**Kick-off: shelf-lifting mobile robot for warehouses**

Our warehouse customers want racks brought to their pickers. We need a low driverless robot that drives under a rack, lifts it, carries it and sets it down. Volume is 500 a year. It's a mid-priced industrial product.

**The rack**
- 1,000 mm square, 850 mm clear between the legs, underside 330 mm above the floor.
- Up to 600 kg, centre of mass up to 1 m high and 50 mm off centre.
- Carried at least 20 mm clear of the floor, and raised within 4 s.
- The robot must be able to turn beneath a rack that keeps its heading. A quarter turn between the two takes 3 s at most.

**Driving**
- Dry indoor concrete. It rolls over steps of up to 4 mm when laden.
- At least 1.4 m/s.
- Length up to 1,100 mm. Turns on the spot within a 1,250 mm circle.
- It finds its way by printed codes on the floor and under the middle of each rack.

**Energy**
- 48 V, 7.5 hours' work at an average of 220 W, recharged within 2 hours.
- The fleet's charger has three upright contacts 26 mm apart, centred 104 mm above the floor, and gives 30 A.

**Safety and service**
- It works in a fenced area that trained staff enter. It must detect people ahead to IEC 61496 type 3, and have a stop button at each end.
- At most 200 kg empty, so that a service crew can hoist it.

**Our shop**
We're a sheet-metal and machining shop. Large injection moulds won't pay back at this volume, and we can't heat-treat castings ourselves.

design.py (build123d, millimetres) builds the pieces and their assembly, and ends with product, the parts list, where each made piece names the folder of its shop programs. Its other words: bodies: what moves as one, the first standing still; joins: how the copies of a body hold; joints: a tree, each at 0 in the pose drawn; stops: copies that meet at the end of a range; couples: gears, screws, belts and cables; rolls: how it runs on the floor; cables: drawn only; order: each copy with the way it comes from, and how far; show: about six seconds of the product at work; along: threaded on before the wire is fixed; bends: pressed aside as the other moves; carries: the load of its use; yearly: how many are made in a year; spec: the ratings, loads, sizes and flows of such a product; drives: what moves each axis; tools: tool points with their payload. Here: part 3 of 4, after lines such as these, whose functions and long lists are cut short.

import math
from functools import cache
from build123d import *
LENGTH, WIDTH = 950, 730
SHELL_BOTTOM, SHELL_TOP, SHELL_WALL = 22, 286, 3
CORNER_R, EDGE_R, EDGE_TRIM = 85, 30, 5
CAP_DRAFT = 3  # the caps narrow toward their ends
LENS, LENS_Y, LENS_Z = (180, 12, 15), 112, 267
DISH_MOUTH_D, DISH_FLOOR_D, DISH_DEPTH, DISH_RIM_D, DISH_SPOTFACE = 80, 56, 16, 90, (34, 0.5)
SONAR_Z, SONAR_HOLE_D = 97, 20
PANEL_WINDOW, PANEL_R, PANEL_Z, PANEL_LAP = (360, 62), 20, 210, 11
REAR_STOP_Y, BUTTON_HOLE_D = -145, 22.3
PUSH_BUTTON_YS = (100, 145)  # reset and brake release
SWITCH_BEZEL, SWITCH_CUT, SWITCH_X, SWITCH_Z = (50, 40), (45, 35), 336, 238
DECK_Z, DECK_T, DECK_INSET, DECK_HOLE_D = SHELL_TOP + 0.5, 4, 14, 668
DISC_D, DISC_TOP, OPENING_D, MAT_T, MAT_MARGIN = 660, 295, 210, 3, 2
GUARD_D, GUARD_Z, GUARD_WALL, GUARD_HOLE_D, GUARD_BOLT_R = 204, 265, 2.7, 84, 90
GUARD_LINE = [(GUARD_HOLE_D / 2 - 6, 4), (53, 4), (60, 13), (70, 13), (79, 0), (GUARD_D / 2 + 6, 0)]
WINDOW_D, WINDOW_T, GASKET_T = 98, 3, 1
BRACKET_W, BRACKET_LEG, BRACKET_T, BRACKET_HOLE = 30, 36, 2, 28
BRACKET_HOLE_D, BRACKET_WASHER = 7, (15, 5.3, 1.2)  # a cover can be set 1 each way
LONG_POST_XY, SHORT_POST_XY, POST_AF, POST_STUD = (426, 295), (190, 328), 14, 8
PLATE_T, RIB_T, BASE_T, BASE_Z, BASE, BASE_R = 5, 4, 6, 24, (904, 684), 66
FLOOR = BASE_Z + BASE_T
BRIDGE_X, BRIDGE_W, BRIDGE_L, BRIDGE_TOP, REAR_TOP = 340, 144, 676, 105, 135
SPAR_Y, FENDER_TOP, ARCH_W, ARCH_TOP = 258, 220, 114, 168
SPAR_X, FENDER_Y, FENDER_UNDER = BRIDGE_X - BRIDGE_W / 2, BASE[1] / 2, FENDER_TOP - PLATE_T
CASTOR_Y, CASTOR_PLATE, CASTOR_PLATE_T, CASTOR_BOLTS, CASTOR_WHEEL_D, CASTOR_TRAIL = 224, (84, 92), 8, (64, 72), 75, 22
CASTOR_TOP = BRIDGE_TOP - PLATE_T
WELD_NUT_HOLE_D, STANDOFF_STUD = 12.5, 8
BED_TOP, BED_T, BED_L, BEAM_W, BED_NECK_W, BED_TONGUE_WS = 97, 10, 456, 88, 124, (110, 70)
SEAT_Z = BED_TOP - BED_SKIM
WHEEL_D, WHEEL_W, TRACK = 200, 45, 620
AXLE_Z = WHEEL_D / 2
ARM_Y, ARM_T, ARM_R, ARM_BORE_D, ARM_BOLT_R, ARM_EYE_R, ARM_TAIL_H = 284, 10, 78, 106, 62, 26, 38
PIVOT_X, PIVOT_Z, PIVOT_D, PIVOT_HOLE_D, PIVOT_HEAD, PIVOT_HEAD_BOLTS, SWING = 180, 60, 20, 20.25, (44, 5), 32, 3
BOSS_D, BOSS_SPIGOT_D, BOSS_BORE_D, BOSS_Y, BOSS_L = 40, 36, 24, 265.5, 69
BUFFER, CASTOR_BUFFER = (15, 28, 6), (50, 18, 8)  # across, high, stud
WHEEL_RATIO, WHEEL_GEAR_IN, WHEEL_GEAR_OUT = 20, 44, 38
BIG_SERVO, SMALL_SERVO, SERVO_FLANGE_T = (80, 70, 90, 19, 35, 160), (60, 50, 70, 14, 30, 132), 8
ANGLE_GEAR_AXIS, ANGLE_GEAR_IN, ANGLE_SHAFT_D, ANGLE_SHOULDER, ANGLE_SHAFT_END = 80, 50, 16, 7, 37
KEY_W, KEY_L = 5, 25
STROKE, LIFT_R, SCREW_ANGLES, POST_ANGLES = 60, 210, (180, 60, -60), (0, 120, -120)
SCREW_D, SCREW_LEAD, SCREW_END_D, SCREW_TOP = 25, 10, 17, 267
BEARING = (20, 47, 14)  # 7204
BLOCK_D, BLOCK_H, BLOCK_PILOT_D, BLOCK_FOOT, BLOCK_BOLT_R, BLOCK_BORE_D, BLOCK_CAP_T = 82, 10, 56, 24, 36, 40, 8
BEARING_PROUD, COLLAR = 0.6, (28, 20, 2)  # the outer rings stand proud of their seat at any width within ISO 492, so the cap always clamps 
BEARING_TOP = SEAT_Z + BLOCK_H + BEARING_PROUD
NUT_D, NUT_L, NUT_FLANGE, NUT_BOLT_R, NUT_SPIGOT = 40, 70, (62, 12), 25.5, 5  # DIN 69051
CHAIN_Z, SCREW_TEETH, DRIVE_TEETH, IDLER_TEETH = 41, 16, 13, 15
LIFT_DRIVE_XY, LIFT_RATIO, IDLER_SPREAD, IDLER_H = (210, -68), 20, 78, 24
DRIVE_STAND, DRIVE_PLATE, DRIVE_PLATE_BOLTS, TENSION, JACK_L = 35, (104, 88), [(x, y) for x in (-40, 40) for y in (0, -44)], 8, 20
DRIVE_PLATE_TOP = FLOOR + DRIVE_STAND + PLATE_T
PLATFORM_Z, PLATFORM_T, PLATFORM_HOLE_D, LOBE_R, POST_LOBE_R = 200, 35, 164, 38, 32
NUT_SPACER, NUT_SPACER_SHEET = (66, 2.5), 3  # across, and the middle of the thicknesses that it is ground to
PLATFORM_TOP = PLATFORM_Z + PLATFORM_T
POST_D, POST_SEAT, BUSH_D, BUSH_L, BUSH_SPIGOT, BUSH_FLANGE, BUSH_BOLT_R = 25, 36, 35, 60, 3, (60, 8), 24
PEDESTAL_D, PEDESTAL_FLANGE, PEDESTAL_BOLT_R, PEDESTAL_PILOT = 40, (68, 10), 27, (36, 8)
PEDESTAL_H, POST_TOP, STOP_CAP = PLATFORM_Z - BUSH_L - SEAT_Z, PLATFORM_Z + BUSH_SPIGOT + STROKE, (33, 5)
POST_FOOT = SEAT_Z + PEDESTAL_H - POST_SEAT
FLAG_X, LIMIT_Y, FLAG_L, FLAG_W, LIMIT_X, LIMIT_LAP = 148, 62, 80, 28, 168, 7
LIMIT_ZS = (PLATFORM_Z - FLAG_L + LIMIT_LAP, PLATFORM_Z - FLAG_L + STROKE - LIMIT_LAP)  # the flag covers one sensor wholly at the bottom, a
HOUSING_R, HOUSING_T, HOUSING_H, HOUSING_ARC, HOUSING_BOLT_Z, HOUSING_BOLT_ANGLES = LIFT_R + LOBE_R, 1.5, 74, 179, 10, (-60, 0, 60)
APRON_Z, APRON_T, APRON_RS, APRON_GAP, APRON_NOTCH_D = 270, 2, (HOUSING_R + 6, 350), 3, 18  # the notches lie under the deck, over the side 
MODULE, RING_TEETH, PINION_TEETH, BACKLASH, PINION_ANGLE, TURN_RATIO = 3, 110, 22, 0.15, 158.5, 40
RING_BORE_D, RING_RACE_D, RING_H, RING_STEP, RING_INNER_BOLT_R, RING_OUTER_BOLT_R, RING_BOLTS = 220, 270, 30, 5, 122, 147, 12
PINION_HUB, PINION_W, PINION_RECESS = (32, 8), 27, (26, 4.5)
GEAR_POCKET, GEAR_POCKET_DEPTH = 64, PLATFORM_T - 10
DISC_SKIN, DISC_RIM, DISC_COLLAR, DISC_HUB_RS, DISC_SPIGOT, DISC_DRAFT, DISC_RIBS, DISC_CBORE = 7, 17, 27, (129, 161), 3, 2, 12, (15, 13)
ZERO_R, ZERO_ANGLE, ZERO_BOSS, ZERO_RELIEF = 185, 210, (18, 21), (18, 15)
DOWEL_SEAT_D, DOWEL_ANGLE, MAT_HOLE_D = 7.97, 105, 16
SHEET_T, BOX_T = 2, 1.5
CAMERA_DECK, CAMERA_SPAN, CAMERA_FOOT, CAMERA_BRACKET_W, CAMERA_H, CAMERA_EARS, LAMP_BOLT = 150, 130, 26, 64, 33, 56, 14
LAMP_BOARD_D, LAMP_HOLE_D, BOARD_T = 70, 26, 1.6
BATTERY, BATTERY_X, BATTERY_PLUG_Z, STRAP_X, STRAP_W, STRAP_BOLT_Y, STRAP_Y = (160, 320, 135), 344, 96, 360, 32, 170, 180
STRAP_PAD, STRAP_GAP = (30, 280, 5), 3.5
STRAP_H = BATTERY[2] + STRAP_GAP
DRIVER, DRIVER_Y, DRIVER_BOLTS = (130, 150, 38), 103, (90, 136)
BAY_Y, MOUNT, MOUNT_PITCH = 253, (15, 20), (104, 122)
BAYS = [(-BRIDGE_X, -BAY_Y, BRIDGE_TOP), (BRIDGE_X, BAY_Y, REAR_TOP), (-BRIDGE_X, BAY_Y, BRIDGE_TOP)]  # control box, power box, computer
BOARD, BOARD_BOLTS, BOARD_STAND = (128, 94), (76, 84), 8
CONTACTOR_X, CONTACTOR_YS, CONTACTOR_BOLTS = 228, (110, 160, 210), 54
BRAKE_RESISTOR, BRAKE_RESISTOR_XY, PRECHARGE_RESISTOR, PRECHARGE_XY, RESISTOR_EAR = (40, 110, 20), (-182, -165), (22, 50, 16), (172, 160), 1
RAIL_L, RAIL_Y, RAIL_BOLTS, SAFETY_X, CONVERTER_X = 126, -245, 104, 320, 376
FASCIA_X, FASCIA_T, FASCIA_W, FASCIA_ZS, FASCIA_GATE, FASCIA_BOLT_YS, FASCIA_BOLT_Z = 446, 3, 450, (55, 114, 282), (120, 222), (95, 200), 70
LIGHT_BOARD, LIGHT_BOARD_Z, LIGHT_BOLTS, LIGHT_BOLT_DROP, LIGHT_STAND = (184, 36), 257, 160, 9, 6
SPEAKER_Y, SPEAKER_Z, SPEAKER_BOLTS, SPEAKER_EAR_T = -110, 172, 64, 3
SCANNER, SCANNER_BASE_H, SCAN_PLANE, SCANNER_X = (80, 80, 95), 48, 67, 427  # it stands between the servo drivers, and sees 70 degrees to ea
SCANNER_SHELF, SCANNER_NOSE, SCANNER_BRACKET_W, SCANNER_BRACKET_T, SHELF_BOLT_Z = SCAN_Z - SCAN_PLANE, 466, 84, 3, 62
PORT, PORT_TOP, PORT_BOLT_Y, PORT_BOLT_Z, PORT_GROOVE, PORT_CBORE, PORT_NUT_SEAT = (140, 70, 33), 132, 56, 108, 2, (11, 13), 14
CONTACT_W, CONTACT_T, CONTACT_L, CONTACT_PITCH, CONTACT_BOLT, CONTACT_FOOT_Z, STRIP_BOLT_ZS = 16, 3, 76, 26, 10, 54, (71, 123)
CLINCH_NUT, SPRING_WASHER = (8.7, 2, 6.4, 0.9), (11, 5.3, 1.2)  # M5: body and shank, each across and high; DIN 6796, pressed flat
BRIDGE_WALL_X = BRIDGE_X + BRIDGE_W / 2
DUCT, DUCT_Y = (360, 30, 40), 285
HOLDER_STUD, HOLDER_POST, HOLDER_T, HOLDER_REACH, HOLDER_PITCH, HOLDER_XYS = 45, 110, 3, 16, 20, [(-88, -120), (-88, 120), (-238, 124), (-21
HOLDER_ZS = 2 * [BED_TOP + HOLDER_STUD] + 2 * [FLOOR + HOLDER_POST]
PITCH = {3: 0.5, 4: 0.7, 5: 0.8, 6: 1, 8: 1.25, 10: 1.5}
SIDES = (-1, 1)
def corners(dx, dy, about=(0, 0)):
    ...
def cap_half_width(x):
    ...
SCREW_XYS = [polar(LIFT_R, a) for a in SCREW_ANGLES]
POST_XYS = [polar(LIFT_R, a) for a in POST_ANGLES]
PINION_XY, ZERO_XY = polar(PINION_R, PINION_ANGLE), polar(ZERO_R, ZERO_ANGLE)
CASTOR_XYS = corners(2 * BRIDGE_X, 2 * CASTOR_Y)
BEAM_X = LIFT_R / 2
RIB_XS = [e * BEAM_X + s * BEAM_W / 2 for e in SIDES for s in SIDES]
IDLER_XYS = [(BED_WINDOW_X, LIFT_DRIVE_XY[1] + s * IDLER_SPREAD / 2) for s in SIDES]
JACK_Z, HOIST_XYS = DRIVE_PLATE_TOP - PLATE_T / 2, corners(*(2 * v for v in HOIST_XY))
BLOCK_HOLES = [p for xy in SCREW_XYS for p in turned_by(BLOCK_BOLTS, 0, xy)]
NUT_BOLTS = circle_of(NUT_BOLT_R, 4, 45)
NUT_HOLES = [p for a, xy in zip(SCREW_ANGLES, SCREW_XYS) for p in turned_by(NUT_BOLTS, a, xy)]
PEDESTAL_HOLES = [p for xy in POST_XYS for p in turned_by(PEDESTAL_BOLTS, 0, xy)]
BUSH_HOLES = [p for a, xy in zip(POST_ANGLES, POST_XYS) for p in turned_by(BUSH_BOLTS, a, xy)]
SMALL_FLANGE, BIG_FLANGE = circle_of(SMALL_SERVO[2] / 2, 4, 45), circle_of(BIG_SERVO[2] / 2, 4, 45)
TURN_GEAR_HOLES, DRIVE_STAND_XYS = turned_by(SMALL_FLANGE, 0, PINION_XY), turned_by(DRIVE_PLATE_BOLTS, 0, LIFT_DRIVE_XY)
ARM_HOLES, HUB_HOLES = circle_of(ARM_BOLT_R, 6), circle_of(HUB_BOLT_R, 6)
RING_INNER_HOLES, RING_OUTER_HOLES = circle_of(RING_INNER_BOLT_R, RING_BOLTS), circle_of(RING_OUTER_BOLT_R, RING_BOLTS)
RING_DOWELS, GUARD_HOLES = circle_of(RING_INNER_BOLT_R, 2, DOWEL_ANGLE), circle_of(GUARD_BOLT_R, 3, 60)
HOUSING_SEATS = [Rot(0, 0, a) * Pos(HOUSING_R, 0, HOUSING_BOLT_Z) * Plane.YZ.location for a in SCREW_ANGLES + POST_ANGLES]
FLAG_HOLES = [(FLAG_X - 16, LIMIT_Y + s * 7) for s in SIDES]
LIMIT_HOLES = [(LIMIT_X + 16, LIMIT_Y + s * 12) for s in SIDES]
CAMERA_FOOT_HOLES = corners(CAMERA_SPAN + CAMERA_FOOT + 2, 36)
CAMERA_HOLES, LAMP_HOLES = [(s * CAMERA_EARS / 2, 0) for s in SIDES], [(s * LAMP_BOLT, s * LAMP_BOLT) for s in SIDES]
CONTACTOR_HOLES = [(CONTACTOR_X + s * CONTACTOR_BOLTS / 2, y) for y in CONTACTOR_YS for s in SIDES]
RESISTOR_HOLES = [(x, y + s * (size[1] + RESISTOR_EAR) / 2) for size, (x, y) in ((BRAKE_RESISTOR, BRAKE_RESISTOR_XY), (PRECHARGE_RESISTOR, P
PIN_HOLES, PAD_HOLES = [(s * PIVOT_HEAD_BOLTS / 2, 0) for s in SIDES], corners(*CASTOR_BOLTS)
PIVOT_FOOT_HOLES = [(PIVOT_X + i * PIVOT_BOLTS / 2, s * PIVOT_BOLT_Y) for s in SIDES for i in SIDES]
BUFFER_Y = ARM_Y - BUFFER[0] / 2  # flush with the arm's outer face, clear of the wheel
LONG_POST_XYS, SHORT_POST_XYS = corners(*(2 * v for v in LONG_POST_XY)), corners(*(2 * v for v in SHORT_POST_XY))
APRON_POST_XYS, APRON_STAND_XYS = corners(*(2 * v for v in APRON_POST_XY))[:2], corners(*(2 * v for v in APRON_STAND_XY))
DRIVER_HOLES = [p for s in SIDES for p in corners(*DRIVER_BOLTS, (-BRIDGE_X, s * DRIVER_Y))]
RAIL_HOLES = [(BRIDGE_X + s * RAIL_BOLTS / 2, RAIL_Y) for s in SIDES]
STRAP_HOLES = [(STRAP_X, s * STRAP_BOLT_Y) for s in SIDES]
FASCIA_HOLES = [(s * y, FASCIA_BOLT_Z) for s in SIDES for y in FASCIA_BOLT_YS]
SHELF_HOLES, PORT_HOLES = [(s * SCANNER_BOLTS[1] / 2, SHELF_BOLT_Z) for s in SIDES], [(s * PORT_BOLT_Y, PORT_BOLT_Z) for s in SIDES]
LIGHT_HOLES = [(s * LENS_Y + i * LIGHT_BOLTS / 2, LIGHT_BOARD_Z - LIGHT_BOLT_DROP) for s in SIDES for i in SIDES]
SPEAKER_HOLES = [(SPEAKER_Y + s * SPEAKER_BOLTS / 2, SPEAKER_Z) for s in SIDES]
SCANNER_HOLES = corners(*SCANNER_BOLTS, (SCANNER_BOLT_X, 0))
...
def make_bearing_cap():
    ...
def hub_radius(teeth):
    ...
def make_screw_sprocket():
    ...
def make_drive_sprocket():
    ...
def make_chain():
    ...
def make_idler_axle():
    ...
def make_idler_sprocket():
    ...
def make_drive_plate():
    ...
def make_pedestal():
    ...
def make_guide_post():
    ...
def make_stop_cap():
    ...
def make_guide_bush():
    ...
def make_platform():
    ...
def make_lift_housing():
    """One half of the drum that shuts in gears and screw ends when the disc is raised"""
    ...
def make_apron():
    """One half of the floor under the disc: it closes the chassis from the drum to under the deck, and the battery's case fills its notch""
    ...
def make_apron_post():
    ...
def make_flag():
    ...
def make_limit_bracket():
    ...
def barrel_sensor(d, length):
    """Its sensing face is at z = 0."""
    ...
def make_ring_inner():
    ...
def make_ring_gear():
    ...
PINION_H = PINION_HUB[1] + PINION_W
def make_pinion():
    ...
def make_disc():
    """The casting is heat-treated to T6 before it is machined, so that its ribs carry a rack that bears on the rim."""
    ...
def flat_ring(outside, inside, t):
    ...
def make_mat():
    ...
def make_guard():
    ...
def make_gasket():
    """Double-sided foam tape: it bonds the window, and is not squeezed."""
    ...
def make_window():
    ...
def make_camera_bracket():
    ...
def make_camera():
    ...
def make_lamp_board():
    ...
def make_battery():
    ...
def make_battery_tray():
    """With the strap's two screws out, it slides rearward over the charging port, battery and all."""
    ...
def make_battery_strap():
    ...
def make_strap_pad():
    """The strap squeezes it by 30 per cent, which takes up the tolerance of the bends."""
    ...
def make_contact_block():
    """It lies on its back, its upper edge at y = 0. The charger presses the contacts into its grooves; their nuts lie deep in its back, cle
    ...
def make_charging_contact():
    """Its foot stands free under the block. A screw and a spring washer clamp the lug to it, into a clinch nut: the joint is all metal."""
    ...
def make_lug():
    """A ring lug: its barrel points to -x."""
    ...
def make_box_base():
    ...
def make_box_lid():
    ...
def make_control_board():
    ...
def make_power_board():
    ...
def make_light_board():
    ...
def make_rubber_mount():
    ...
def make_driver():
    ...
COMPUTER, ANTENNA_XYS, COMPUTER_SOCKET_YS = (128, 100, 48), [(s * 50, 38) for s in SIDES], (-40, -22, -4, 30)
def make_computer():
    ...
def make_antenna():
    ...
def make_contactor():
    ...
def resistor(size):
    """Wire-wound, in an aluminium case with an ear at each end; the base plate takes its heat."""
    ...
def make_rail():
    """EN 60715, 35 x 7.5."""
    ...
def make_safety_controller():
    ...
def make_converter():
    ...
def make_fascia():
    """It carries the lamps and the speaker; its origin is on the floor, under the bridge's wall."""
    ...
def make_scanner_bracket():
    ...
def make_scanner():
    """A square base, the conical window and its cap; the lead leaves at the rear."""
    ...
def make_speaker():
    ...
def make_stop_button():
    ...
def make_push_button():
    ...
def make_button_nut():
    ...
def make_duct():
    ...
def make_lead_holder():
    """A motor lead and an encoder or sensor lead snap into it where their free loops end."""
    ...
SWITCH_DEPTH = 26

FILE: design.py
def make_power_switch():
    width, height = SWITCH_CUT[0] - 0.5, SWITCH_CUT[1] - 0.2
    with BuildPart() as part:
        extrude(windows(Plane.XY, [(0, 0)], SWITCH_BEZEL, 2), 2)
        extrude(windows(Plane.XY, [(0, 0)], (width, height), 3.5), -SWITCH_DEPTH)
        with BuildSketch(Plane.YZ):
            Polygon((-12, 2), (12, 2), (12, 4.5), (0, 2.6), (-12, 2.6), align=None)
        extrude(amount=17, both=True)
        with BuildSketch(Plane.YZ):
            Polygon((-height / 2, -10), (height / 2, -10), (height / 2 + 0.6, -SHELL_WALL), (-height / 2 - 0.6, -SHELL_WALL), align=None)
        extrude(amount=5, both=True)
    return part.part


# Standard parts
@cache
def cap_screw(d, length):
    """ISO 4762."""
    head, key = {3: (5.5, 2.5), 4: (7, 3), 5: (8.5, 4), 6: (10, 5), 8: (13, 6), 10: (16, 8)}[d]
    with BuildPart() as part:
        barrel(d, -length, 0)
        barrel(head, 0, d)
        extrude(hexagon(key, d), -0.55 * d, mode=Mode.SUBTRACT)
    return part.part


@cache
def button_screw(d, length):
    """ISO 7380."""
    head, key = {3: (5.7, 2), 4: (7.6, 2.5), 5: (9.5, 3), 6: (10.5, 4)}[d]
    with BuildPart() as part:
        revolve(half_section([(0, -length), (d / 2, -length), (d / 2, 0), (head / 2, 0), (0.45 * head, 0.22 * d), (0.24 * head, 0.55 * d), (0, 0.55 * d)]), Axis.Z)
        extrude(hexagon(key, 0.55 * d), -0.35 * d, mode=Mode.SUBTRACT)
    return part.part


@cache
def hex_screw(d, length):
    """ISO 4017."""
    across_flats, height = {6: (10, 4)}[d]
    with BuildPart() as part:
        barrel(d, -length, 0)
        extrude(hexagon(across_flats), height)
    return part.part


@cache
def sunk_screw(d, length):
    """ISO 10642."""
    with BuildPart() as part:
        revolve(half_section([(0, -length), (d / 2, -length), (d / 2, -0.62 * d), (1.12 * d, 0), (0, 0)]), Axis.Z)
        extrude(hexagon(0.6 * d), -0.44 * d, mode=Mode.SUBTRACT)
    return part.part


@cache
def set_screw(d, length):
    """ISO 4026."""
    with BuildPart() as part:
        barrel(d, -length, 0)
        extrude(hexagon(d / 2), -0.6 * d, mode=Mode.SUBTRACT)
    return part.part


@cache
def nut(d, across_flats, height):
    with BuildPart() as part:
        extrude(hexagon(across_flats), height)
        barrel(d, 0, height, mode=Mode.SUBTRACT)
    return part.part


def make_clinch_nut():
    body, height, shank, depth = CLINCH_NUT
    with BuildPart() as part:
        barrel(body, 0, height)
        barrel(shank, -depth, 0)
        barrel(5, -depth, height, mode=Mode.SUBTRACT)
    return part.part


def make_weld_nut():
    """DIN 929 M10."""
    with BuildPart() as part:
        extrude(hexagon(17), 8)
        barrel(WELD_NUT_HOLE_D - 0.1, -1, 0)
        barrel(10, -1, 8, mode=Mode.SUBTRACT)
    return part.part


@cache
def hex_standoff(d, height):
    with BuildPart() as part:
        extrude(hexagon({4: 7, 5: 8, 6: 10}[d]), height)
        barrel(d, -STANDOFF_STUD, 0)
        drill([(0, 0)], d, height, 2.2 * d)
    return part.part


def make_dowel():
    with BuildPart() as part:
        barrel(8, 0, 20)
        chamfer(part.edges().filter_by(GeomType.CIRCLE), 0.8)
    return part.part


def make_diamond_pin():
    """Its head is relieved toward the dowel, so that it only clocks the slewing ring: the two holes' pitch may be off by 0.13."""
    with BuildPart() as part:
        with BuildSketch(Plane.XY.offset(10)):
            Circle(7.96 / 2)
            Polygon((-2.6, 0), (0, -6), (2.6, 0), (0, 6), align=None, mode=Mode.INTERSECT)
        extrude(amount=10)
        barrel(8, 0, 10)
        chamfer(part.edges().group_by(Axis.Z)[0], 0.8)
        revolve(half_section([(3.2, 20), (4.2, 19), (4.2, 20)]), Axis.Z, mode=Mode.SUBTRACT)
    return part.part


# Places of the assemblies
FLIP, HALF_TURN = Rot(180, 0, 0), Rot(0, 0, 180)
TO_REAR, TO_FRONT = Plane.YZ.location, HALF_TURN * Plane.YZ.location
MODULES = [Pos(0, s * ARM_Y, AXLE_Z) * Rot(-90 * s, 0, 0) for s in SIDES]
WHEEL_SERVOS = [m * Pos(0, 0, -WHEEL_GEAR_IN) * Rot(0, 0, turn) for m, turn in zip(MODULES, (0, 180))]
WHEELS = [m * Pos(0, 0, (TRACK - WHEEL_W) / 2 - ARM_Y) for m in MODULES]
BOSSES, PINS = ([Pos(PIVOT_X, s * y, PIVOT_Z) * Rot(-90 * s, 0, 0) for s in SIDES] for y in (BOSS_Y, SPAR_Y))
CASTORS = [Pos(x, y, CASTOR_TOP) for x, y in CASTOR_XYS]
RIBS = [Pos(x, 0, FLOOR) * (TO_FRONT if abs(x) < BEAM_X else TO_REAR) * Pos(0, 0, -RIB_T / 2) for x in RIB_XS]
SCREWS = [Pos(*xy) * Rot(0, 0, a) for a, xy in zip(SCREW_ANGLES, SCREW_XYS)]
KEYED = [place * Rot(0, 0, 90) for place in SCREWS]
POSTS = [Pos(*xy) for xy in POST_XYS]
LIFT_GEAR = Pos(*LIFT_DRIVE_XY, DRIVE_PLATE_TOP) * Rot(0, 0, -90) * FLIP
LIFT_SPROCKET, JACK = Pos(*LIFT_DRIVE_XY) * Rot(0, 0, -90), Pos(0, LIFT_DRIVE_XY[1], JACK_Z) * TO_FRONT
TURN_GEAR = Pos(*PINION_XY, PLATFORM_Z + GEAR_POCKET_DEPTH) * Rot(0, 0, 90)
TURN_SHAFT = Pos(*PINION_XY, PLATFORM_Z + GEAR_POCKET_DEPTH) * Rot(0, 0, PINION_ANGLE)
LIFT_SERVO, TURN_SERVO = LIFT_GEAR * ANGLE_INPUT.location, TURN_GEAR * ANGLE_INPUT.location
CAMERAS = [Pos(0, 0, CAMERA_DECK), Pos(0, 0, CAMERA_DECK - SHEET_T) * FLIP]
*BOXES, COMPUTER_AT = (Pos(x, y, z + MOUNT[1]) for x, y, z in BAYS)
BATTERY_AT, RESISTORS = Pos(BATTERY_X, 0, REAR_TOP + SHEET_T), [Pos(*xy, FLOOR) for xy in (BRAKE_RESISTOR_XY, PRECHARGE_XY)]
DRIVERS = [Pos(-BRIDGE_X, s * DRIVER_Y, BRIDGE_TOP) for s in SIDES]
CONTACTORS = [Pos(CONTACTOR_X, y, FLOOR) for y in CONTACTOR_YS]

SAFETY_AT, CONVERTER_AT = (Pos(x, RAIL_Y, REAR_TOP) for x in (SAFETY_X, CONVERTER_X))
LIGHTS = [Pos(FASCIA_T - LIGHT_STAND - FASCIA_X, s * LENS_Y, LIGHT_BOARD_Z) * TO_FRONT for s in SIDES]
FRONT_STOP = HALF_TURN * DISH_AT * Pos(0, 0, -DISH_DEPTH - DISH_SPOTFACE[1])
REAR_BUTTONS = [Pos(INNER_X, y, PANEL_Z) * TO_REAR for y in (REAR_STOP_Y, *PUSH_BUTTON_YS)]
BUTTON_NUTS = [place * Pos(0, 0, -SHELL_WALL) for place in (FRONT_STOP * Pos(0, 0, DISH_SPOTFACE[1]), *REAR_BUTTONS)]
SWITCH_AT = Pos(SWITCH_X, -cap_half_width(SWITCH_X), SWITCH_Z) * Rot(0, 0, CAP_DRAFT) * Plane.XZ.location
SCANNER_AT, SONAR_AT = Pos(-SCANNER_X, 0, SCANNER_SHELF), Pos(0.5 - LENGTH / 2, 0, SONAR_Z) * TO_FRONT
SPEAKER_AT = Pos(FASCIA_T - FASCIA_X, SPEAKER_Y, SPEAKER_Z) * TO_REAR
LIMIT_SENSORS = [Pos(FLAG_X + 2, LIMIT_Y, z) * TO_FRONT for z in LIMIT_ZS]
ZERO_SENSOR = Pos(*ZERO_XY, DISC_TOP - ZERO_BOSS[1] - 5.5)
LIMIT_L, ZERO_L, SONAR_L = 45, 65, 36
LUGS = [Pos(BRIDGE_WALL_X + CONTACT_BOLT, y, CONTACT_FOOT_Z - CONTACT_T) * FLIP for y in CONTACT_YS]
HOLDERS = [Pos(*xy, z) * turn for xy, z, turn in zip(HOLDER_XYS, HOLDER_ZS, (Pos(0, 0, HOLDER_T) * Rot(0, 0, 90) * FLIP, Rot(0, 0, -90), Pos(0, 0, HOLDER_T) * HALF_TURN * FLIP, Pos()))]
GUARD_FLOOR = GUARD_Z + GUARD_LINE[0][1] + GUARD_WALL


def at(points, z, shape, turn=Pos()):
    return [Pos(x, y, z) * turn * shape for x, y in points]


def on(places, shape, points=((0, 0),), z=0, turn=Pos()):
    return [place * copy for place in places for copy in at(points, z, shape, turn)]


if __name__ == "__main__":
    lens, thin_nut, weld_nut = make_lens(), nut(12, 18, 6), make_weld_nut()
    assembly = Compound(children=[
        Pos(0, 0, BASE_Z) * make_base_plate(),  # Base plate-1
        Pos(-BRIDGE_X, 0, FLOOR) * make_front_bridge(),  # Front bridge-1
        Pos(BRIDGE_X, 0, FLOOR) * make_rear_bridge(),  # Rear bridge-1
        Pos(0, 0, FLOOR) * make_left_spar(),  # Left spar-1
        Pos(0, 0, FLOOR) * make_right_spar(),  # Right spar-1
        *on(RIBS, make_rib()),  # Rib
        Pos(0, 0, BED_TOP - BED_T) * make_lift_bed(),  # Lift bed-1
        *on(CASTORS, make_castor_plate()),  # Castor plate
        *on(CASTORS, make_castor_fork()),  # Castor fork
        *at([(x + CASTOR_TRAIL, y) for x, y in CASTOR_XYS], CASTOR_WHEEL_D / 2, make_castor_wheel(), Rot(90, 0, 0)),  # Castor wheel
        *on(CASTORS[:2], weld_nut, PAD_HOLES, PLATE_T),  # Weld nut
        *at(HOIST_XYS, FENDER_UNDER, weld_nut, FLIP),  # Weld nut
        *on(CASTORS[:2], cap_screw(10, 25), PAD_HOLES, -CASTOR_PLATE_T, FLIP),  # Castor screw
        *on(CASTORS[2:], cap_screw(10, 20), PAD_HOLES, -CASTOR_PLATE_T, FLIP),  # Castor pad screw

        *at([(0, ARM_T - ARM_Y), (0, ARM_Y)], AXLE_Z, make_rocker_arm(), Rot(90, 0, 0)),  # Rocker arm
        *on(BOSSES, make_rocker_boss()),  # Rocker boss
        *on([CASTORS[2] * Pos(0, 0, ARM_T) * FLIP, CASTORS[3]], make_castor_pad()),  # Castor pad
        *on([boss * end for boss in BOSSES for end in (FLIP, Pos(0, 0, BOSS_L))], make_pivot_bush()),  # Pivot bush
        *on(MODULES, make_wheel_gearbox()),  # Wheel gearbox
        *on(WHEEL_SERVOS, make_wheel_sun(), z=WHEEL_GEAR_IN),  # Wheel sun
        *on(MODULES, make_wheel_carrier()),  # Wheel carrier
        *on(MODULES, cap_screw(8, 20), ARM_HOLES, -ARM_T, FLIP),  # Gearbox screw
        *on(WHEEL_SERVOS, make_wheel_servo()),  # Wheel servo
        *on(WHEEL_SERVOS, make_wheel_rotor()),  # Wheel rotor
        *on(WHEEL_SERVOS, cap_screw(5, 20), BIG_FLANGE, -SERVO_FLANGE_T, FLIP),  # Servo screw
        *on(WHEELS, make_wheel_hub()),  # Wheel hub
        *on(WHEELS, make_tyre()),  # Tyre
        *on(WHEELS, cap_screw(8, 25), HUB_HOLES, WHEEL_W),  # Wheel screw
        *on([Pos(PIVOT_X, -FENDER_Y, FLOOR) * HALF_TURN, Pos(PIVOT_X, FENDER_Y, FLOOR)], make_pivot_bracket()),  # Pivot bracket
        *at(PIVOT_FOOT_HOLES, FLOOR + PLATE_T, cap_screw(6, 12)),  # Pivot foot screw
        *on(PINS, make_pivot_pin()),  # Pivot pin
        *on(PINS, button_screw(5, 10), PIN_HOLES, PIN_SHANK + PIVOT_HEAD[1]),  # Pivot screw
        *at([(0, s * BUFFER_Y) for s in SIDES], FENDER_UNDER, buffer(*BUFFER), FLIP),  # Buffer
        *at(CASTOR_XYS[2:], REAR_TOP - RIB_T, buffer(*CASTOR_BUFFER), FLIP),  # Castor buffer

        Pos(0, 0, CHAIN_Z) * make_chain(),  # Chain-1
        *on(KEYED, make_ball_screw()),  # Ball screw
        *on(SCREWS, make_ball_nut(), z=PLATFORM_Z - NUT_SPACER[1]),  # Ball nut
        *on(SCREWS, make_nut_spacer(), z=PLATFORM_Z - NUT_SPACER[1]),  # Nut spacer
        *on([screw * Pos(0, 0, k * BEARING[2]) for screw in SCREWS for k in (1, 0)], make_bearing_inner(), z=BEARING_Z),  # Bearing inner ring
        *on([screw * Pos(0, 0, k * BEARING[2]) for screw in SCREWS for k in (1, 0)], make_bearing_outer(), z=BEARING_Z),  # Bearing outer ring
        *on(SCREWS, make_locknut(), z=BEARING_Z - LOCKNUT_H),  # Locknut
        *on(SCREWS, flat_ring(*COLLAR), z=BEARING_TOP),  # Collar
        *at(SCREW_XYS, SEAT_Z, make_bearing_block()),  # Bearing block
        *at(SCREW_XYS, BEARING_TOP, make_bearing_cap()),  # Bearing cap
        *at(BLOCK_HOLES, BEARING_TOP + BLOCK_CAP_T, cap_screw(5, 30)),  # Block screw
        *on(KEYED, make_screw_sprocket()),  # Screw sprocket
        *on(KEYED, make_key(), [(SCREW_END_D / 2 - 3, 0)], SCREW_KEY_Z),  # Key
        *on([LIFT_GEAR, TURN_SHAFT], make_key(), [(ANGLE_SHAFT_D / 2 - 3, 0)], ANGLE_KEY_Z),  # Key
        *on(KEYED, set_screw(5, 8), [(SCREW_END_D / 2 + 10, 0)], SET_SCREW_Z, TO_REAR),  # Set screw
        *on([LIFT_SPROCKET], set_screw(5, 8), [(ANGLE_SHAFT_D / 2 + 10, 0)], SET_SCREW_Z, TO_REAR),  # Set screw
        *at(IDLER_XYS, FLOOR, make_idler_axle()),  # Idler axle
        *at(IDLER_XYS, 0, make_idler_sprocket()),  # Idler sprocket
        *at(IDLER_XYS, FLOOR + IDLER_H, cap_screw(8, 30)),  # Idler screw
        Pos(LIFT_DRIVE_XY[0] - DRIVE_PLATE[0] / 2 - JACK_L, 0, 0) * JACK * cap_screw(6, JACK_L),  # Jack screw-1
        Pos(RIB_XS[-1] - RIB_T / 2, 0, 0) * JACK * nut(6, 10, 3.2),  # Jack nut-1
        *at(DRIVE_STAND_XYS, FLOOR, hex_standoff(6, DRIVE_STAND)),  # Drive standoff
        Pos(*LIFT_DRIVE_XY, FLOOR + DRIVE_STAND) * make_drive_plate(),  # Drive plate-1
        *at(DRIVE_STAND_XYS, DRIVE_PLATE_TOP, flat_ring(12, 6.4, 1.6)),  # Drive washer
        *at(DRIVE_STAND_XYS, DRIVE_PLATE_TOP + 1.6, cap_screw(6, 16)),  # Drive plate screw
        LIFT_GEAR * make_angle_gearbox(),  # Lift gearbox-1
        LIFT_GEAR * make_angle_output(),  # Lift output-1
        LIFT_SERVO * make_angle_input(),  # Lift input-1
        *on([LIFT_GEAR], button_screw(5, 16), SMALL_FLANGE, PLATE_T),  # Lift gear screw
        LIFT_SPROCKET * make_drive_sprocket(),  # Drive sprocket-1
        LIFT_SERVO * make_small_servo(),  # Lift servo-1
        LIFT_SERVO * make_small_rotor(),  # Lift rotor-1
        *on([LIFT_SERVO, TURN_SERVO], cap_screw(5, 20), SMALL_FLANGE, -SERVO_FLANGE_T, FLIP),  # Servo screw
        *on(POSTS, make_pedestal(), z=SEAT_Z),  # Pedestal
        *at(PEDESTAL_HOLES, SEAT_Z + PEDESTAL_FLANGE[1], cap_screw(6, 20)),  # Pedestal screw
        *on(POSTS, make_guide_post(), z=POST_FOOT),  # Guide post
        *on(POSTS, cap_screw(8, 30), z=SEAT_Z - PEDESTAL_PILOT[1], turn=FLIP),  # Post screw
        *on(POSTS, make_stop_cap(), z=POST_TOP),  # Stop cap
        *on(POSTS, sunk_screw(5, 16), z=POST_TOP + STOP_CAP[1]),  # Stop cap screw
        Pos(LIMIT_X, LIMIT_Y, FLOOR) * make_limit_bracket(),  # Limit bracket-1
        *at(LIMIT_HOLES, FLOOR + SHEET_T, button_screw(5, 8)),  # Limit bracket screw
        *on(LIMIT_SENSORS, barrel_sensor(12, LIMIT_L)),  # Limit sensor
        *on([Pos(x, LIMIT_Y, z) * TO_REAR for x in (LIMIT_X - 6, LIMIT_X + SHEET_T) for z in LIMIT_ZS] + [Pos(*ZERO_XY, PLATFORM_TOP)], thin_nut),  # Sensor nut

        Pos(0, 0, PLATFORM_Z) * make_platform(),  # Platform-1
        *at(NUT_HOLES, PLATFORM_TOP, cap_screw(6, 50)),  # Nut screw
        *on([post * Rot(0, 0, a) for post, a in zip(POSTS, POST_ANGLES)], make_guide_bush(), z=PLATFORM_Z),  # Guide bush
        *at(BUSH_HOLES, PLATFORM_Z - BUSH_FLANGE[1], cap_screw(5, 20), FLIP),  # Bush screw
        Pos(FLAG_X, LIMIT_Y, PLATFORM_Z) * make_flag(),  # Flag-1
        *at(FLAG_HOLES, PLATFORM_Z - SHEET_T, button_screw(4, 10), FLIP),  # Flag screw
        *on([Pos(), HALF_TURN], make_lift_housing(), z=PLATFORM_Z),  # Lift housing
        *on([Pos(0, 0, PLATFORM_Z) * seat for seat in HOUSING_SEATS], button_screw(4, 10), z=HOUSING_T),  # Housing screw
        ZERO_SENSOR * barrel_sensor(12, ZERO_L),  # Zero sensor-1
        TURN_GEAR * make_angle_gearbox(),  # Turn gearbox-1
        TURN_SHAFT * make_angle_output(),  # Turn output-1
        TURN_SERVO * make_angle_input(),  # Turn input-1
        *at(TURN_GEAR_HOLES, PLATFORM_TOP, button_screw(5, 20)),  # Turn gear screw
        TURN_SERVO * make_small_servo(),  # Turn servo-1
        TURN_SERVO * make_small_rotor(),  # Turn rotor-1
        TURN_SHAFT * Pos(0, 0, ANGLE_SHOULDER) * make_pinion(),  # Pinion-1
        TURN_SHAFT * Pos(0, 0, ANGLE_SHOULDER + PINION_H - PINION_RECESS[1]) * flat_ring(22, 5.5, 2),  # Pinion washer-1
        TURN_SHAFT * Pos(0, 0, ANGLE_SHOULDER + PINION_H - PINION_RECESS[1] + 2) * button_screw(5, 12),  # Pinion screw-1
        Pos(*RING_DOWELS[0], PLATFORM_TOP - 10) * make_dowel(),  # Dowel-1
        Pos(*RING_DOWELS[1], PLATFORM_TOP - 10) * Rot(0, 0, DOWEL_ANGLE) * make_diamond_pin(),  # Diamond pin-1
        Pos(0, 0, PLATFORM_TOP) * make_ring_inner(),  # Slewing ring-1
        Pos(0, 0, PLATFORM_TOP) * make_ring_gear(),  # Slewing gear-1
        *at(RING_INNER_HOLES, PLATFORM_TOP + RING_H - 9, cap_screw(8, 40)),  # Ring screw
        Pos(0, 0, DISC_TOP) * FLIP * make_disc(),  # Disc-1
        *at(RING_OUTER_HOLES, DISC_TOP - DISC_CBORE[1], cap_screw(8, 30)),  # Disc screw
        Pos(*ZERO_XY, DISC_TOP - ZERO_BOSS[1]) * FLIP * hex_screw(6, 10),  # Zero mark-1
        Pos(0, 0, DISC_TOP) * make_mat(),  # Mat-1
        *at(APRON_POST_XYS, BRIDGE_TOP, make_apron_post()),  # Apron post
        *at(APRON_STAND_XYS, FENDER_TOP, hex_standoff(4, APRON_Z - FENDER_TOP)),  # Apron standoff
        *on([Pos(0, 0, APRON_Z + APRON_T) * FLIP, Pos(0, 0, APRON_Z)], make_apron()),  # Apron
        *at(APRON_POST_XYS + APRON_STAND_XYS, APRON_Z + APRON_T, button_screw(4, 8)),  # Apron screw
        *at(GUARD_HOLES, PLATFORM_TOP, hex_standoff(4, GUARD_Z - PLATFORM_TOP)),  # Guard standoff
        Pos(0, 0, GUARD_Z) * make_guard(),  # Guard-1
        *at(GUARD_HOLES, GUARD_Z + GUARD_WALL, button_screw(4, 10)),  # Guard screw
        Pos(0, 0, GUARD_FLOOR) * make_gasket(),  # Gasket-1
        Pos(0, 0, GUARD_FLOOR + GASKET_T) * make_window(),  # Window-1

        Pos(0, 0, BED_TOP) * make_camera_bracket(),  # Camera bracket-1
        *at(CAMERA_FOOT_HOLES, BED_TOP + SHEET_T, button_screw(5, 10)),  # Camera foot screw
        *on(CAMERAS, make_camera()),  # Camera
        *at(CAMERA_HOLES, CAMERA_DECK + 3, cap_screw(4, 12)),  # Camera screw
        *at(CAMERA_HOLES, CAMERA_DECK - SHEET_T - 3, nut(4, 7, 3.2), FLIP),  # Camera nut
        *on(CAMERAS, make_lamp_board(), z=CAMERA_H),  # Lamp board
        *on(CAMERAS, button_screw(3, 6), LAMP_HOLES, CAMERA_H + BOARD_T),  # Lamp screw
        Pos(BATTERY_X, 0, REAR_TOP) * make_battery_tray(),  # Battery tray-1
        BATTERY_AT * make_battery(),  # Battery-1
        Pos(STRAP_X, 0, REAR_TOP + SHEET_T) * make_battery_strap(),  # Battery strap-1
        Pos(STRAP_X, 0, REAR_TOP + SHEET_T + STRAP_H) * make_strap_pad(),  # Strap pad-1
        *at(STRAP_HOLES, REAR_TOP + 2 * SHEET_T, cap_screw(6, 10)),  # Strap screw
        Pos(BRIDGE_WALL_X, 0, PORT_TOP) * FLIP * TO_REAR * make_contact_block(),  # Contact block-1
        *on([TO_REAR], cap_screw(6, 25), PORT_HOLES, BRIDGE_WALL_X + PORT[2] - PORT_CBORE[1]),  # Port screw
        *at([(BRIDGE_WALL_X, y) for y in CONTACT_YS], CONTACT_FOOT_Z, make_charging_contact(), FLIP),  # Charging contact
        *on(LUGS, make_lug()),  # Lug
        *on(LUGS, make_clinch_nut(), z=-CONTACT_T, turn=FLIP),  # Contact nut
        *on(LUGS, flat_ring(*SPRING_WASHER), z=1),  # Contact washer
        *on(LUGS, cap_screw(5, 10), z=1 + SPRING_WASHER[2]),  # Contact screw
        *on([TO_REAR], sunk_screw(3, 25), STRIP_HOLES, BRIDGE_WALL_X + CONTACT_FACE),  # Strip screw
        *on([TO_REAR], flat_ring(7, 3.2, 0.5), STRIP_HOLES, BRIDGE_WALL_X + PORT_NUT_SEAT, FLIP),  # Strip washer
        *on([TO_REAR], nut(3, 5.5, 4), STRIP_HOLES, BRIDGE_WALL_X + PORT_NUT_SEAT - 0.5, FLIP),  # Strip nut
        *on(CONTACTORS, make_contactor()),  # Contactor
        *at(CONTACTOR_HOLES, FLOOR + 5, cap_screw(5, 10)),  # Contactor screw
        RESISTORS[0] * resistor(BRAKE_RESISTOR),  # Brake resistor-1
        RESISTORS[1] * resistor(PRECHARGE_RESISTOR),  # Precharge resistor-1
        *at(RESISTOR_HOLES, FLOOR + 2, button_screw(4, 8)),  # Resistor screw
        *on(DRIVERS, make_driver()),  # Servo driver
        *at(DRIVER_HOLES, BRIDGE_TOP + 4, cap_screw(5, 10)),  # Driver screw
        *on([*BOXES, COMPUTER_AT], make_rubber_mount(), corners(*MOUNT_PITCH), -MOUNT[1]),  # Rubber mount
        *on(BOXES, make_box_base()),  # Box base
        *on(BOXES, flat_ring(4.2, 3, BOARD_STAND), corners(*BOARD_BOLTS)),  # Board standoff
        BOXES[0] * Pos(0, 0, BOARD_STAND) * make_control_board(),  # Control board-1
        BOXES[1] * Pos(0, 0, BOARD_STAND) * make_power_board(),  # Power board-1
        *on(BOXES, button_screw(3, 6), corners(*BOARD_BOLTS), BOARD_STAND + BOARD_T),  # Board screw
        *on(BOXES, make_box_lid(), z=BOX_T),  # Box lid
        *on([*BOXES, COMPUTER_AT], button_screw(5, 10), corners(*MOUNT_PITCH), 2 * BOX_T),  # Mount screw
        COMPUTER_AT * make_computer(),  # Computer-1
        *on([COMPUTER_AT], make_antenna(), ANTENNA_XYS, COMPUTER[2]),  # Antenna
        Pos(BRIDGE_X, RAIL_Y, REAR_TOP) * make_rail(),  # Rail-1
        *at(RAIL_HOLES, REAR_TOP + 1, button_screw(5, 8)),  # Rail screw
        SAFETY_AT * make_safety_controller(),  # Safety controller-1
        CONVERTER_AT * make_converter(),  # Converter-1
        Pos(-BRIDGE_WALL_X, 0, 0) * make_fascia(),  # Fascia-1
        *on([TO_REAR], button_screw(5, 8), FASCIA_HOLES, -BRIDGE_WALL_X - FASCIA_T, FLIP),  # Fascia screw
        *on([TO_REAR], button_screw(5, 8), SHELF_HOLES, -BRIDGE_WALL_X - SCANNER_BRACKET_T, FLIP),  # Fascia screw
        *on([TO_REAR], flat_ring(4.2, 3, LIGHT_STAND), LIGHT_HOLES, FASCIA_T - FASCIA_X, FLIP),  # Light standoff
        *on(LIGHTS, make_light_board()),  # Light board
        *on([TO_REAR], button_screw(3, 6), LIGHT_HOLES, FASCIA_T - LIGHT_STAND - FASCIA_X - BOARD_T, FLIP),  # Light screw
        SPEAKER_AT * make_speaker(),  # Speaker-1
        *on([TO_REAR], button_screw(4, 10), SPEAKER_HOLES, -FASCIA_X, FLIP),  # Speaker screw
        *on([TO_REAR], nut(4, 7, 3.2), SPEAKER_HOLES, FASCIA_T + SPEAKER_EAR_T - FASCIA_X),  # Speaker nut
        Pos(-BRIDGE_WALL_X, 0, 0) * make_scanner_bracket(),  # Scanner bracket-1
        SCANNER_AT * make_scanner(),  # Scanner-1
        *on([SCANNER_AT], button_screw(5, 10), SCANNER_HOLES, -SCANNER_BRACKET_T, FLIP),  # Scanner screw
        SONAR_AT * barrel_sensor(18, SONAR_L),  # Ultrasonic sensor-1
        *on([Pos(x, 0, SONAR_Z) * TO_REAR for x in (-SCANNER_NOSE - 4, SCANNER_BRACKET_T - SCANNER_NOSE)], nut(18, 24, 4)),  # Ultrasonic nut
        FRONT_STOP * make_stop_button(),  # Front stop button-1
        REAR_BUTTONS[0] * make_stop_button(),  # Rear stop button-1
        *on(REAR_BUTTONS[1:], make_push_button()),  # Push button
        *on(BUTTON_NUTS, make_button_nut()),  # Button nut

        SWITCH_AT * make_power_switch(),  # Power switch-1
        *at([(0, s * DUCT_Y) for s in SIDES], FENDER_TOP, make_duct()),  # Duct
        *at(HOLDER_XYS[:2], BED_TOP, hex_standoff(5, HOLDER_STUD)),  # Holder stud
        *at(HOLDER_XYS[2:], FLOOR, hex_standoff(5, HOLDER_POST)),  # Holder post
        *on(HOLDERS, make_lead_holder()),  # Lead holder
        *on([Pos(*xy, z) for xy, z in zip(HOLDER_XYS, HOLDER_ZS)], button_screw(5, 10), z=HOLDER_T),  # Holder screw

        HALF_TURN * make_front_cap(),  # Front cap-1
        HALF_TURN * make_visor(),  # Visor-1
        Pos(-INNER_X, 0, SHELL_TOP + EDGE_TRIM - EDGE_R) * TO_REAR * make_visor_frame(),  # Visor frame-1
        Pos(LENS[2] - LENGTH / 2, -LENS_Y, LENS_Z) * TO_FRONT * lens,  # Red lens-1
        Pos(LENS[2] - LENGTH / 2, LENS_Y, LENS_Z) * TO_FRONT * lens,  # Green lens-1
        Pos() * make_rear_cap(),  # Rear cap-1
        Pos(INNER_X - SHELL_WALL, 0, PANEL_Z) * TO_REAR * make_rear_panel(),  # Rear panel-1
        *on([Pos(0, s * WIDTH / 2, 0) * Rot(0, 0, 90 * s) for s in SIDES], make_side_panel()),  # Side panel
        *on(BRACKET_SEATS, make_shell_bracket()),  # Shell bracket
        *at(LOW_BRACKET_XYS, FLOOR, make_rubber_mount()),  # Rubber mount
        *on(BRACKET_SEATS, flat_ring(*BRACKET_WASHER), [(-BRACKET_HOLE, 0)], BRACKET_T),  # Shell washer
        *on(BRACKET_SEATS, button_screw(5, 10), [(-BRACKET_HOLE, 0)], BRACKET_T + BRACKET_WASHER[2]),  # Shell screw
        *at(LONG_POST_XYS, FLOOR, make_long_post()),  # Long post
        *at(SHORT_POST_XYS, FENDER_TOP, make_short_post()),  # Short post
        Pos(0, 0, DECK_Z) * make_deck(),  # Deck-1
        *at(LONG_POST_XYS + SHORT_POST_XYS, DECK_Z + DECK_T, sunk_screw(4, 12)),  # Deck screw
    ])


def names(piece, first, last=None):
    """The copies 1 to first, or first to last."""
    return [f"{piece}-{k}" for k in (range(first, last + 1) if last else range(1, first + 1))]


def share(piece, index, count):
    """The copies of a piece that belong to one of several like assemblies."""
    return names(piece, index * count + 1, (index + 1) * count)


def thread(d, start, end, male=False, pitch=None):
    return {"male": male, "d": d, "pitch": pitch or PITCH[d], "from": list(start), "to": list(end)}


def tapped(d, points, z0, z1, plane=Plane.XY):
    return [thread(d, plane.from_local_coords((x, y, z0)), plane.from_local_coords((x, y, z1))) for x, y in points]


def made(folder, material, finish, **more):
    return {"folder": folder, "material": material, "finish": finish, **more}


def bought(name, finish=None, grams=None, material=None, threads=None):
    return {key: value for key, value in dict(bought=name, finish=finish, grams=grams, material=material, threads=threads).items() if value}


def standoff(d, height):
    return bought(f"hexagon standoff M{d} x {height}, male and female", "zinc steel", material="steel",
                  threads=[thread(d, (0, 0, 0), (0, 0, -STANDOFF_STUD), True), *tapped(d, [(0, 0)], height, height - 2.2 * d)])


def put(copies, way=(0, 0, 1), travel=300):
    return {"put": [copies] if isinstance(copies, str) else copies, "from": list(way), "travel": travel}


def group(name, *steps):
    return {"group": name, "steps": list(steps)}


def first(*copies):
    return {"put": list(copies)}


def hinge(name, parent, child, place, axis, **more):
    return {"name": name, "type": "hinge", "on": parent, "moves": child, "at": list(place), "axis": list(axis), **more}


ORANGE, BLACK, FRAME_PAINT = "#dd4f0a paint", "#232326 paint", "#3a3d42 paint"
STEEL, BASE_STEEL, SHEET_STEEL, SHEET_ALLOY, ALLOY = "mild steel S235", "structural steel S355", "steel DC01", "aluminium 5052-H32", "aluminium 6061-T6"
X, Y, Z, BACK, LEFT, BELOW = (1, 0, 0), (0, 1, 0), (0, 0, 1), (-1, 0, 0), (0, -1, 0), (0, 0, -1)
HANDS = ("left", "right")
CASTOR = f"twin-wheel swivel castor {CASTOR_WHEEL_D} mm, 300 kg"
WHEEL_GEARBOX = f"planetary wheel gearbox {WHEEL_RATIO}:1, 100 N m, 8 kN radial, IP65"
LIFT_GEARBOX, TURN_GEARBOX = (f"right-angle planetary gearbox 60 mm, {ratio}:1" for ratio in (LIFT_RATIO, TURN_RATIO))
BIG_MOTOR = "servo motor 48 V 750 W, 2.4 N m, 3000 rpm, with 24 V brake and encoder"
SMALL_MOTOR = "servo motor 48 V 400 W, 1.27 N m, 3000 rpm, with 24 V brake and encoder"
BALL_SCREW = f"ball screw {SCREW_D} x {SCREW_LEAD} with machined end and flanged nut with wipers, flange tapped M6"
SLEWING_RING = f"four-point slewing ring bearing, sealed, bore {RING_BORE_D}, {RING_TEETH} teeth of module {MODULE}"
THRUST_BEARING, IDLER = "angular contact ball bearing 7204 B 2RS", f"idler sprocket 06B-1, {IDLER_TEETH} teeth, with ball bearing and spacer"
ANGLE_THREADS = tapped(5, SMALL_FLANGE, 0, -14) + tapped(5, SMALL_FLANGE, 0, 16, ANGLE_INPUT)
SCREWS_USED = {
    "ISO4762 M4x12": ["Camera screw"], "ISO4762 M5x10": ["Contactor screw", "Driver screw", "Contact screw"], "ISO7380 M5x12": ["Pinion screw"],
    "ISO4762 M5x20": ["Servo screw", "Bush screw"], "ISO4762 M5x30": ["Block screw"], "ISO4762 M6x10": ["Strap screw"], "ISO4762 M6x12": ["Pivot foot screw"], "ISO4762 M6x16": ["Drive plate screw"],
    "ISO4762 M6x20": ["Pedestal screw", "Jack screw"], "ISO4762 M6x25": ["Port screw"], "ISO4762 M6x50": ["Nut screw"], "ISO4762 M8x20": ["Gearbox screw"], "ISO4762 M8x25": ["Wheel screw"],
    "ISO4762 M8x30": ["Post screw", "Idler screw"], "ISO4762 M8x40": ["Ring screw"], "ISO4762 M10x20": ["Castor pad screw"], "ISO4762 M10x25": ["Castor screw"],
    "ISO7380 M3x6": ["Lamp screw", "Board screw", "Light screw"], "ISO7380 M4x8": ["Resistor screw", "Apron screw"], "ISO7380 M4x10": ["Flag screw", "Housing screw", "Speaker screw"],
    "ISO7380 M5x8": ["Limit bracket screw", "Rail screw", "Fascia screw"], "ISO7380 M5x10": ["Mount screw", "Holder screw", "Pivot screw", "Camera foot screw", "Shell screw", "Scanner screw"], "ISO7380 M5x16": ["Lift gear screw"],
    "ISO7380 M5x20": ["Turn gear screw"], "ISO4017 M6x10": ["Zero mark"], "ISO10642 M5x16": ["Stop cap screw"], "ISO4026 M5x8": ["Set screw"],
    "ISO4032 M4": ["Camera nut", "Speaker nut"], "ISO4035 M6": ["Jack nut"], "ISO4035 M12x1": ["Sensor nut"], "ISO7089 M6": ["Drive washer"], "ISO2338 8x20": ["Dowel"],
    "ISO10642 M3x25": ["Strip screw"], "ISO7089 M3": ["Strip washer"], "ISO10511 M3": ["Strip nut"], "CLINCH M5": ["Contact nut"], "STANDOFF M3x8": ["Board standoff"], "STANDOFF M3x6": ["Light standoff"]}
POST_THREADS = lambda length: [thread(6, (0, 0, -1.5), (0, 0, -POST_STUD), True), thread(4, (0, 0, length), (0, 0, length - 12))]

pieces = {
    "Front cap": made("front_cap", "ABS V0", ORANGE),
    "Rear cap": made("rear_cap", "ABS V0", ORANGE),
    "Side panel": made("side_panel", "ABS V0", ORANGE),
    "Visor": made("visor", "PC", "#141416 plastic"),
    "Visor frame": made("visor_frame", "ABS V0", "black plastic"),
    "Red lens": made("lens", "acrylic", "#ff6a5a plastic"),
    "Green lens": made("lens", "acrylic", "#6dff8a plastic"),
    "Rear panel": made("rear_panel", "ABS V0", "#141416 plastic"),
    "Shell bracket": made("shell_bracket", SHEET_ALLOY, "aluminium"),
    "Deck": made("deck", SHEET_ALLOY, "#2e2e32 paint"),
    "Long post": made("long_post", ALLOY, "aluminium", threads=POST_THREADS(DECK_Z - FLOOR)),
    "Short post": made("short_post", ALLOY, "aluminium", threads=POST_THREADS(DECK_Z - FENDER_TOP)),
    "Base plate": made("base_plate", BASE_STEEL, FRAME_PAINT, threads=tapped(6, LONG_POST_XYS, BASE_T, 0)),
    "Front bridge": made("front_bridge", STEEL, FRAME_PAINT, threads=tapped(6, [(x + BRIDGE_X, y) for x, y in APRON_POST_XYS], BRIDGE_TOP - FLOOR, CASTOR_TOP - FLOOR)),
    "Rear bridge": made("rear_bridge", STEEL, FRAME_PAINT),
    **{f"{hand.title()} spar": made(f"{hand}_spar", STEEL, FRAME_PAINT, threads=tapped(6, [p for p in SHORT_POST_XYS if p[1] * s > 0], FENDER_TOP - FLOOR, FENDER_UNDER - FLOOR)) for hand, s in zip(HANDS, SIDES)},
    "Rib": made("rib", STEEL, FRAME_PAINT),
    "Lift bed": made("lift_bed", BASE_STEEL, FRAME_PAINT),
    "Rocker arm": made("rocker_arm", BASE_STEEL, "zinc steel"),
    "Rocker boss": made("rocker_boss", STEEL, "zinc steel"),
    "Castor pad": made("castor_pad", BASE_STEEL, "zinc steel"),
    "Pivot pin": made("pivot_pin", "steel C45", "nickel"),
    "Pivot bracket": made("pivot_bracket", STEEL, "zinc steel"),
    "Wheel hub": made("wheel_hub", ALLOY, "aluminium"),
    "Tyre": made("tyre", "rubber", "#2a2320 rubber"),
    "Bearing block": made("bearing_block", ALLOY, "aluminium"),
    "Bearing cap": made("bearing_cap", BASE_STEEL, "zinc steel"),
    "Drive plate": made("drive_plate", STEEL, "zinc steel"),
    "Pedestal": made("pedestal", ALLOY, "aluminium"),
    "Guide post": made("guide_post", "hardened shaft steel", "chrome"),
    "Stop cap": made("stop_cap", "free-cutting steel 11SMnPb30", "zinc steel"),
    "Platform": made("platform", ALLOY, "aluminium"),
    "Nut spacer": made("nut_spacer", STEEL, "blackened steel"),
    "Lift housing": made("lift_housing", SHEET_ALLOY, BLACK),
    "Apron": made("apron", SHEET_ALLOY, BLACK),
    "Apron post": made("apron_post", ALLOY, "aluminium", threads=POST_THREADS(APRON_Z - BRIDGE_TOP)),
    "Flag": made("flag", SHEET_STEEL, "zinc steel"),
    "Limit bracket": made("limit_bracket", SHEET_STEEL, "zinc steel"),
    "Pinion": made("pinion", "case-hardening steel 16MnCr5", "blackened steel"),
    "Disc": made("disc", "aluminium A356", BLACK),
    "Mat": made("mat", "rubber NBR", "#36343a rubber"),
    "Guard": made("guard", "ABS V0", "#101012 plastic"),
    "Gasket": made("gasket", "foam", "black foam"),
    "Camera bracket": made("camera_bracket", SHEET_STEEL, BLACK),
    "Battery tray": made("battery_tray", SHEET_STEEL, "zinc steel"),
    "Battery strap": made("battery_strap", SHEET_STEEL, "zinc steel"),
    "Contact block": made("contact_block", "phenolic laminate", "#2b1712 plastic"),
    "Charging contact": made("charging_contact", "copper", "silver"),
    "Box base": made("box_base", SHEET_ALLOY, "aluminium"),
    "Box lid": made("box_lid", SHEET_ALLOY, "aluminium"),
    "Fascia": made("fascia", SHEET_ALLOY, BLACK),
    "Scanner bracket": made("scanner_bracket", SHEET_STEEL, BLACK),
    "Lead holder": made("lead_holder", "acetal (POM)", "black plastic"),
    "Control board": made("control_board", "FR4", "green"),
    "Power board": made("power_board", "FR4", "green"),
    "Light board": made("light_board", "FR4", "white"),
    "Lamp board": made("lamp_board", "FR4", "black"),

    "Castor plate": bought(CASTOR, "zinc steel", 500, "steel"),
    "Castor fork": bought(CASTOR, "zinc steel", 680, "steel"),
    "Castor wheel": bought(CASTOR, "#2a2320 plastic", 700, "polyurethane on steel"),
    "Weld nut": bought("hexagon weld nut DIN 929 M10", FRAME_PAINT, material="steel", threads=[thread(10, (0, 0, -1), (0, 0, 8))]),
    "Pivot bush": bought("sintered bronze flanged bush 20 x 24 x 20", "bronze", material="sintered bronze"),
    "Shell washer": bought("large washer ISO 7093 M5", "zinc steel", material="steel"),
    "Wheel gearbox": bought(WHEEL_GEARBOX, "blackened steel", 4750, "steel", tapped(8, ARM_HOLES, 0, 14) + tapped(5, BIG_FLANGE, -WHEEL_GEAR_IN, 16 - WHEEL_GEAR_IN)),
    "Wheel sun": bought(WHEEL_GEARBOX, "steel", 290, "steel"),
    "Wheel carrier": bought(WHEEL_GEARBOX, "steel", 1460, "steel", tapped(8, HUB_HOLES, WHEEL_GEAR_OUT, WHEEL_GEAR_OUT - 18)),
    "Wheel servo": bought(BIG_MOTOR, BLACK, 2500, "aluminium"),
    "Wheel rotor": bought(BIG_MOTOR, "steel", 900, "steel"),
    **{name: bought(f"{kind} buffer {d} x {height} with M{stud} stud", "black rubber", grams, "rubber", [thread(stud, (0, 0, 0), (0, 0, -PLATE_T), True)])
       for name, kind, grams, (d, height, stud) in (("Buffer", "rubber", 12, BUFFER), ("Castor buffer", "cellular polyurethane", 45, CASTOR_BUFFER))},
    "Chain": bought("roller chain ISO 606 06B-1, 158 links with connecting link, 8.9 kN", "blackened steel", 620, "steel"),
    "Ball screw": bought(BALL_SCREW, "steel", 750, "steel", [thread(20, (0, 0, BEARING_Z - LOCKNUT_H - 1), (0, 0, BEARING_Z), True, 1)]),
    "Ball nut": bought(BALL_SCREW, "steel", 530, "steel", tapped(6, NUT_BOLTS, 0, -NUT_FLANGE[1])),
    "Bearing inner ring": bought(THRUST_BEARING, "steel", 48, "bearing steel"),
    "Bearing outer ring": bought(THRUST_BEARING, "steel", 62, "bearing steel"),
    "Locknut": bought("self-locking bearing locknut GUK 20 x 1", "blackened steel", 36, "steel", [thread(20, (0, 0, 0), (0, 0, LOCKNUT_H), pitch=1)]),
    "Collar": bought("support washer DIN 988 S 20 x 28 x 2", "steel", material="steel"),
    **{name: bought(f"sprocket 06B-1, {teeth} teeth, bore {bore} with keyway", "blackened steel", grams, "steel", [thread(5, (hub_radius(teeth), 0, SET_SCREW_Z), (bore / 2 + 2.3, 0, SET_SCREW_Z))])
       for name, teeth, bore, grams in (("Screw sprocket", SCREW_TEETH, SCREW_END_D, 220), ("Drive sprocket", DRIVE_TEETH, ANGLE_SHAFT_D, 110))},
    "Key": bought(f"parallel key DIN 6885 A 5 x 5 x {KEY_L}", "steel", material="steel"),
    "Idler axle": bought(IDLER, "steel", 30, "steel"),
    "Idler sprocket": bought(IDLER, "steel", 100, "steel"),
    "Drive standoff": standoff(6, DRIVE_STAND),
    "Apron standoff": standoff(4, APRON_Z - FENDER_TOP),
    "Guard standoff": {**standoff(4, GUARD_Z - PLATFORM_TOP), "finish": "blackened steel"},
    **{name: piece for drive, gearbox in (("Lift", LIFT_GEARBOX), ("Turn", TURN_GEARBOX)) for name, piece in (
        (f"{drive} gearbox", bought(gearbox, "aluminium", 1500, "aluminium", ANGLE_THREADS)),
        (f"{drive} output", bought(gearbox, "steel", 280, "steel", tapped(5, [(0, 0)], ANGLE_SHAFT_END, ANGLE_SHAFT_END - 14))),
        (f"{drive} input", bought(gearbox, "steel", 130, "steel")),
        (f"{drive} servo", bought(SMALL_MOTOR, BLACK, 1300, "aluminium")),
        (f"{drive} rotor", bought(SMALL_MOTOR, "steel", 400, "steel")))},
    "Guide bush": bought("flanged guide bush 25 x 35 x 63, bronze with graphite plugs", "bronze", 370, "bronze"),
    "Limit sensor": bought("inductive sensor M12, 24 V, 4 mm", "nickel", 28, "brass", [thread(12, (0, 0, 0), (0, 0, -LIMIT_L), True, 1)]),
    "Zero sensor": bought("inductive sensor M12 long, 24 V, 4 mm", "nickel", 36, "brass", [thread(12, (0, 0, 0), (0, 0, -ZERO_L), True, 1)]),
    "Pinion washer": bought("shaft end washer 22 x 5.5 x 2", "zinc steel", material="steel"),
    "Diamond pin": bought("diamond locating pin 8 m6 x 20, hardened and ground", "steel", material="steel"),
    "Slewing ring": bought(SLEWING_RING, "blackened steel", 4200, "steel"),
    "Slewing gear": bought(SLEWING_RING, "steel", 6100, "steel", tapped(8, RING_OUTER_HOLES, RING_STEP + RING_H, RING_STEP + RING_H - 22)),
    "Window": bought(f"toughened glass disc {WINDOW_D} x {WINDOW_T}", "clear", 57, "glass"),
    "Guard screw": bought("ISO7380 M4x10", "blackened steel"),
    "Disc screw": bought("ISO4762 M8x30", "blackened steel"),
    "Deck screw": bought("ISO10642 M4x12", "blackened steel"),
    "Camera": bought("code reader camera with lens, USB, 5 V 2 W", BLACK, 110, "aluminium", tapped(3, LAMP_HOLES, CAMERA_H, CAMERA_H - 8)),
    "Battery": bought("lithium battery 48 V 36 Ah, 50 A (100 A for 10 s), with protection board, thermistors, CAN, 120 A socket and handle", "#24508f paint", 14000, "steel"),
    "Strap pad": bought(f"self-adhesive foam tape {STRAP_PAD[0]} x {STRAP_PAD[2]}, {STRAP_PAD[1]} long", "black foam", material="foam"),
    "Lug": bought("ring cable lug M5, 6 mm2", "tin", material="copper"),
    "Contact washer": bought("conical spring washer DIN 6796 M5", "zinc steel", material="spring steel"),
    "Contactor": bought("DC contactor 48 V 100 A, 24 V coil, with mirror contact", "black plastic", 190, "PBT"),
    "Brake resistor": bought("aluminium-cased resistor 3.3 ohm 100 W, 3 kJ pulse", "aluminium", 180, "aluminium"),
    "Precharge resistor": bought("aluminium-cased resistor 47 ohm 50 W", "aluminium", 35, "aluminium"),
    "Servo driver": bought("dual servo driver 48 V, 2 x 20 A (50 A peak), CAN, with 100 A through terminals, 24 V logic input, safe torque off, brake outputs and chopper", "#1f2937 paint", 800, "aluminium"),
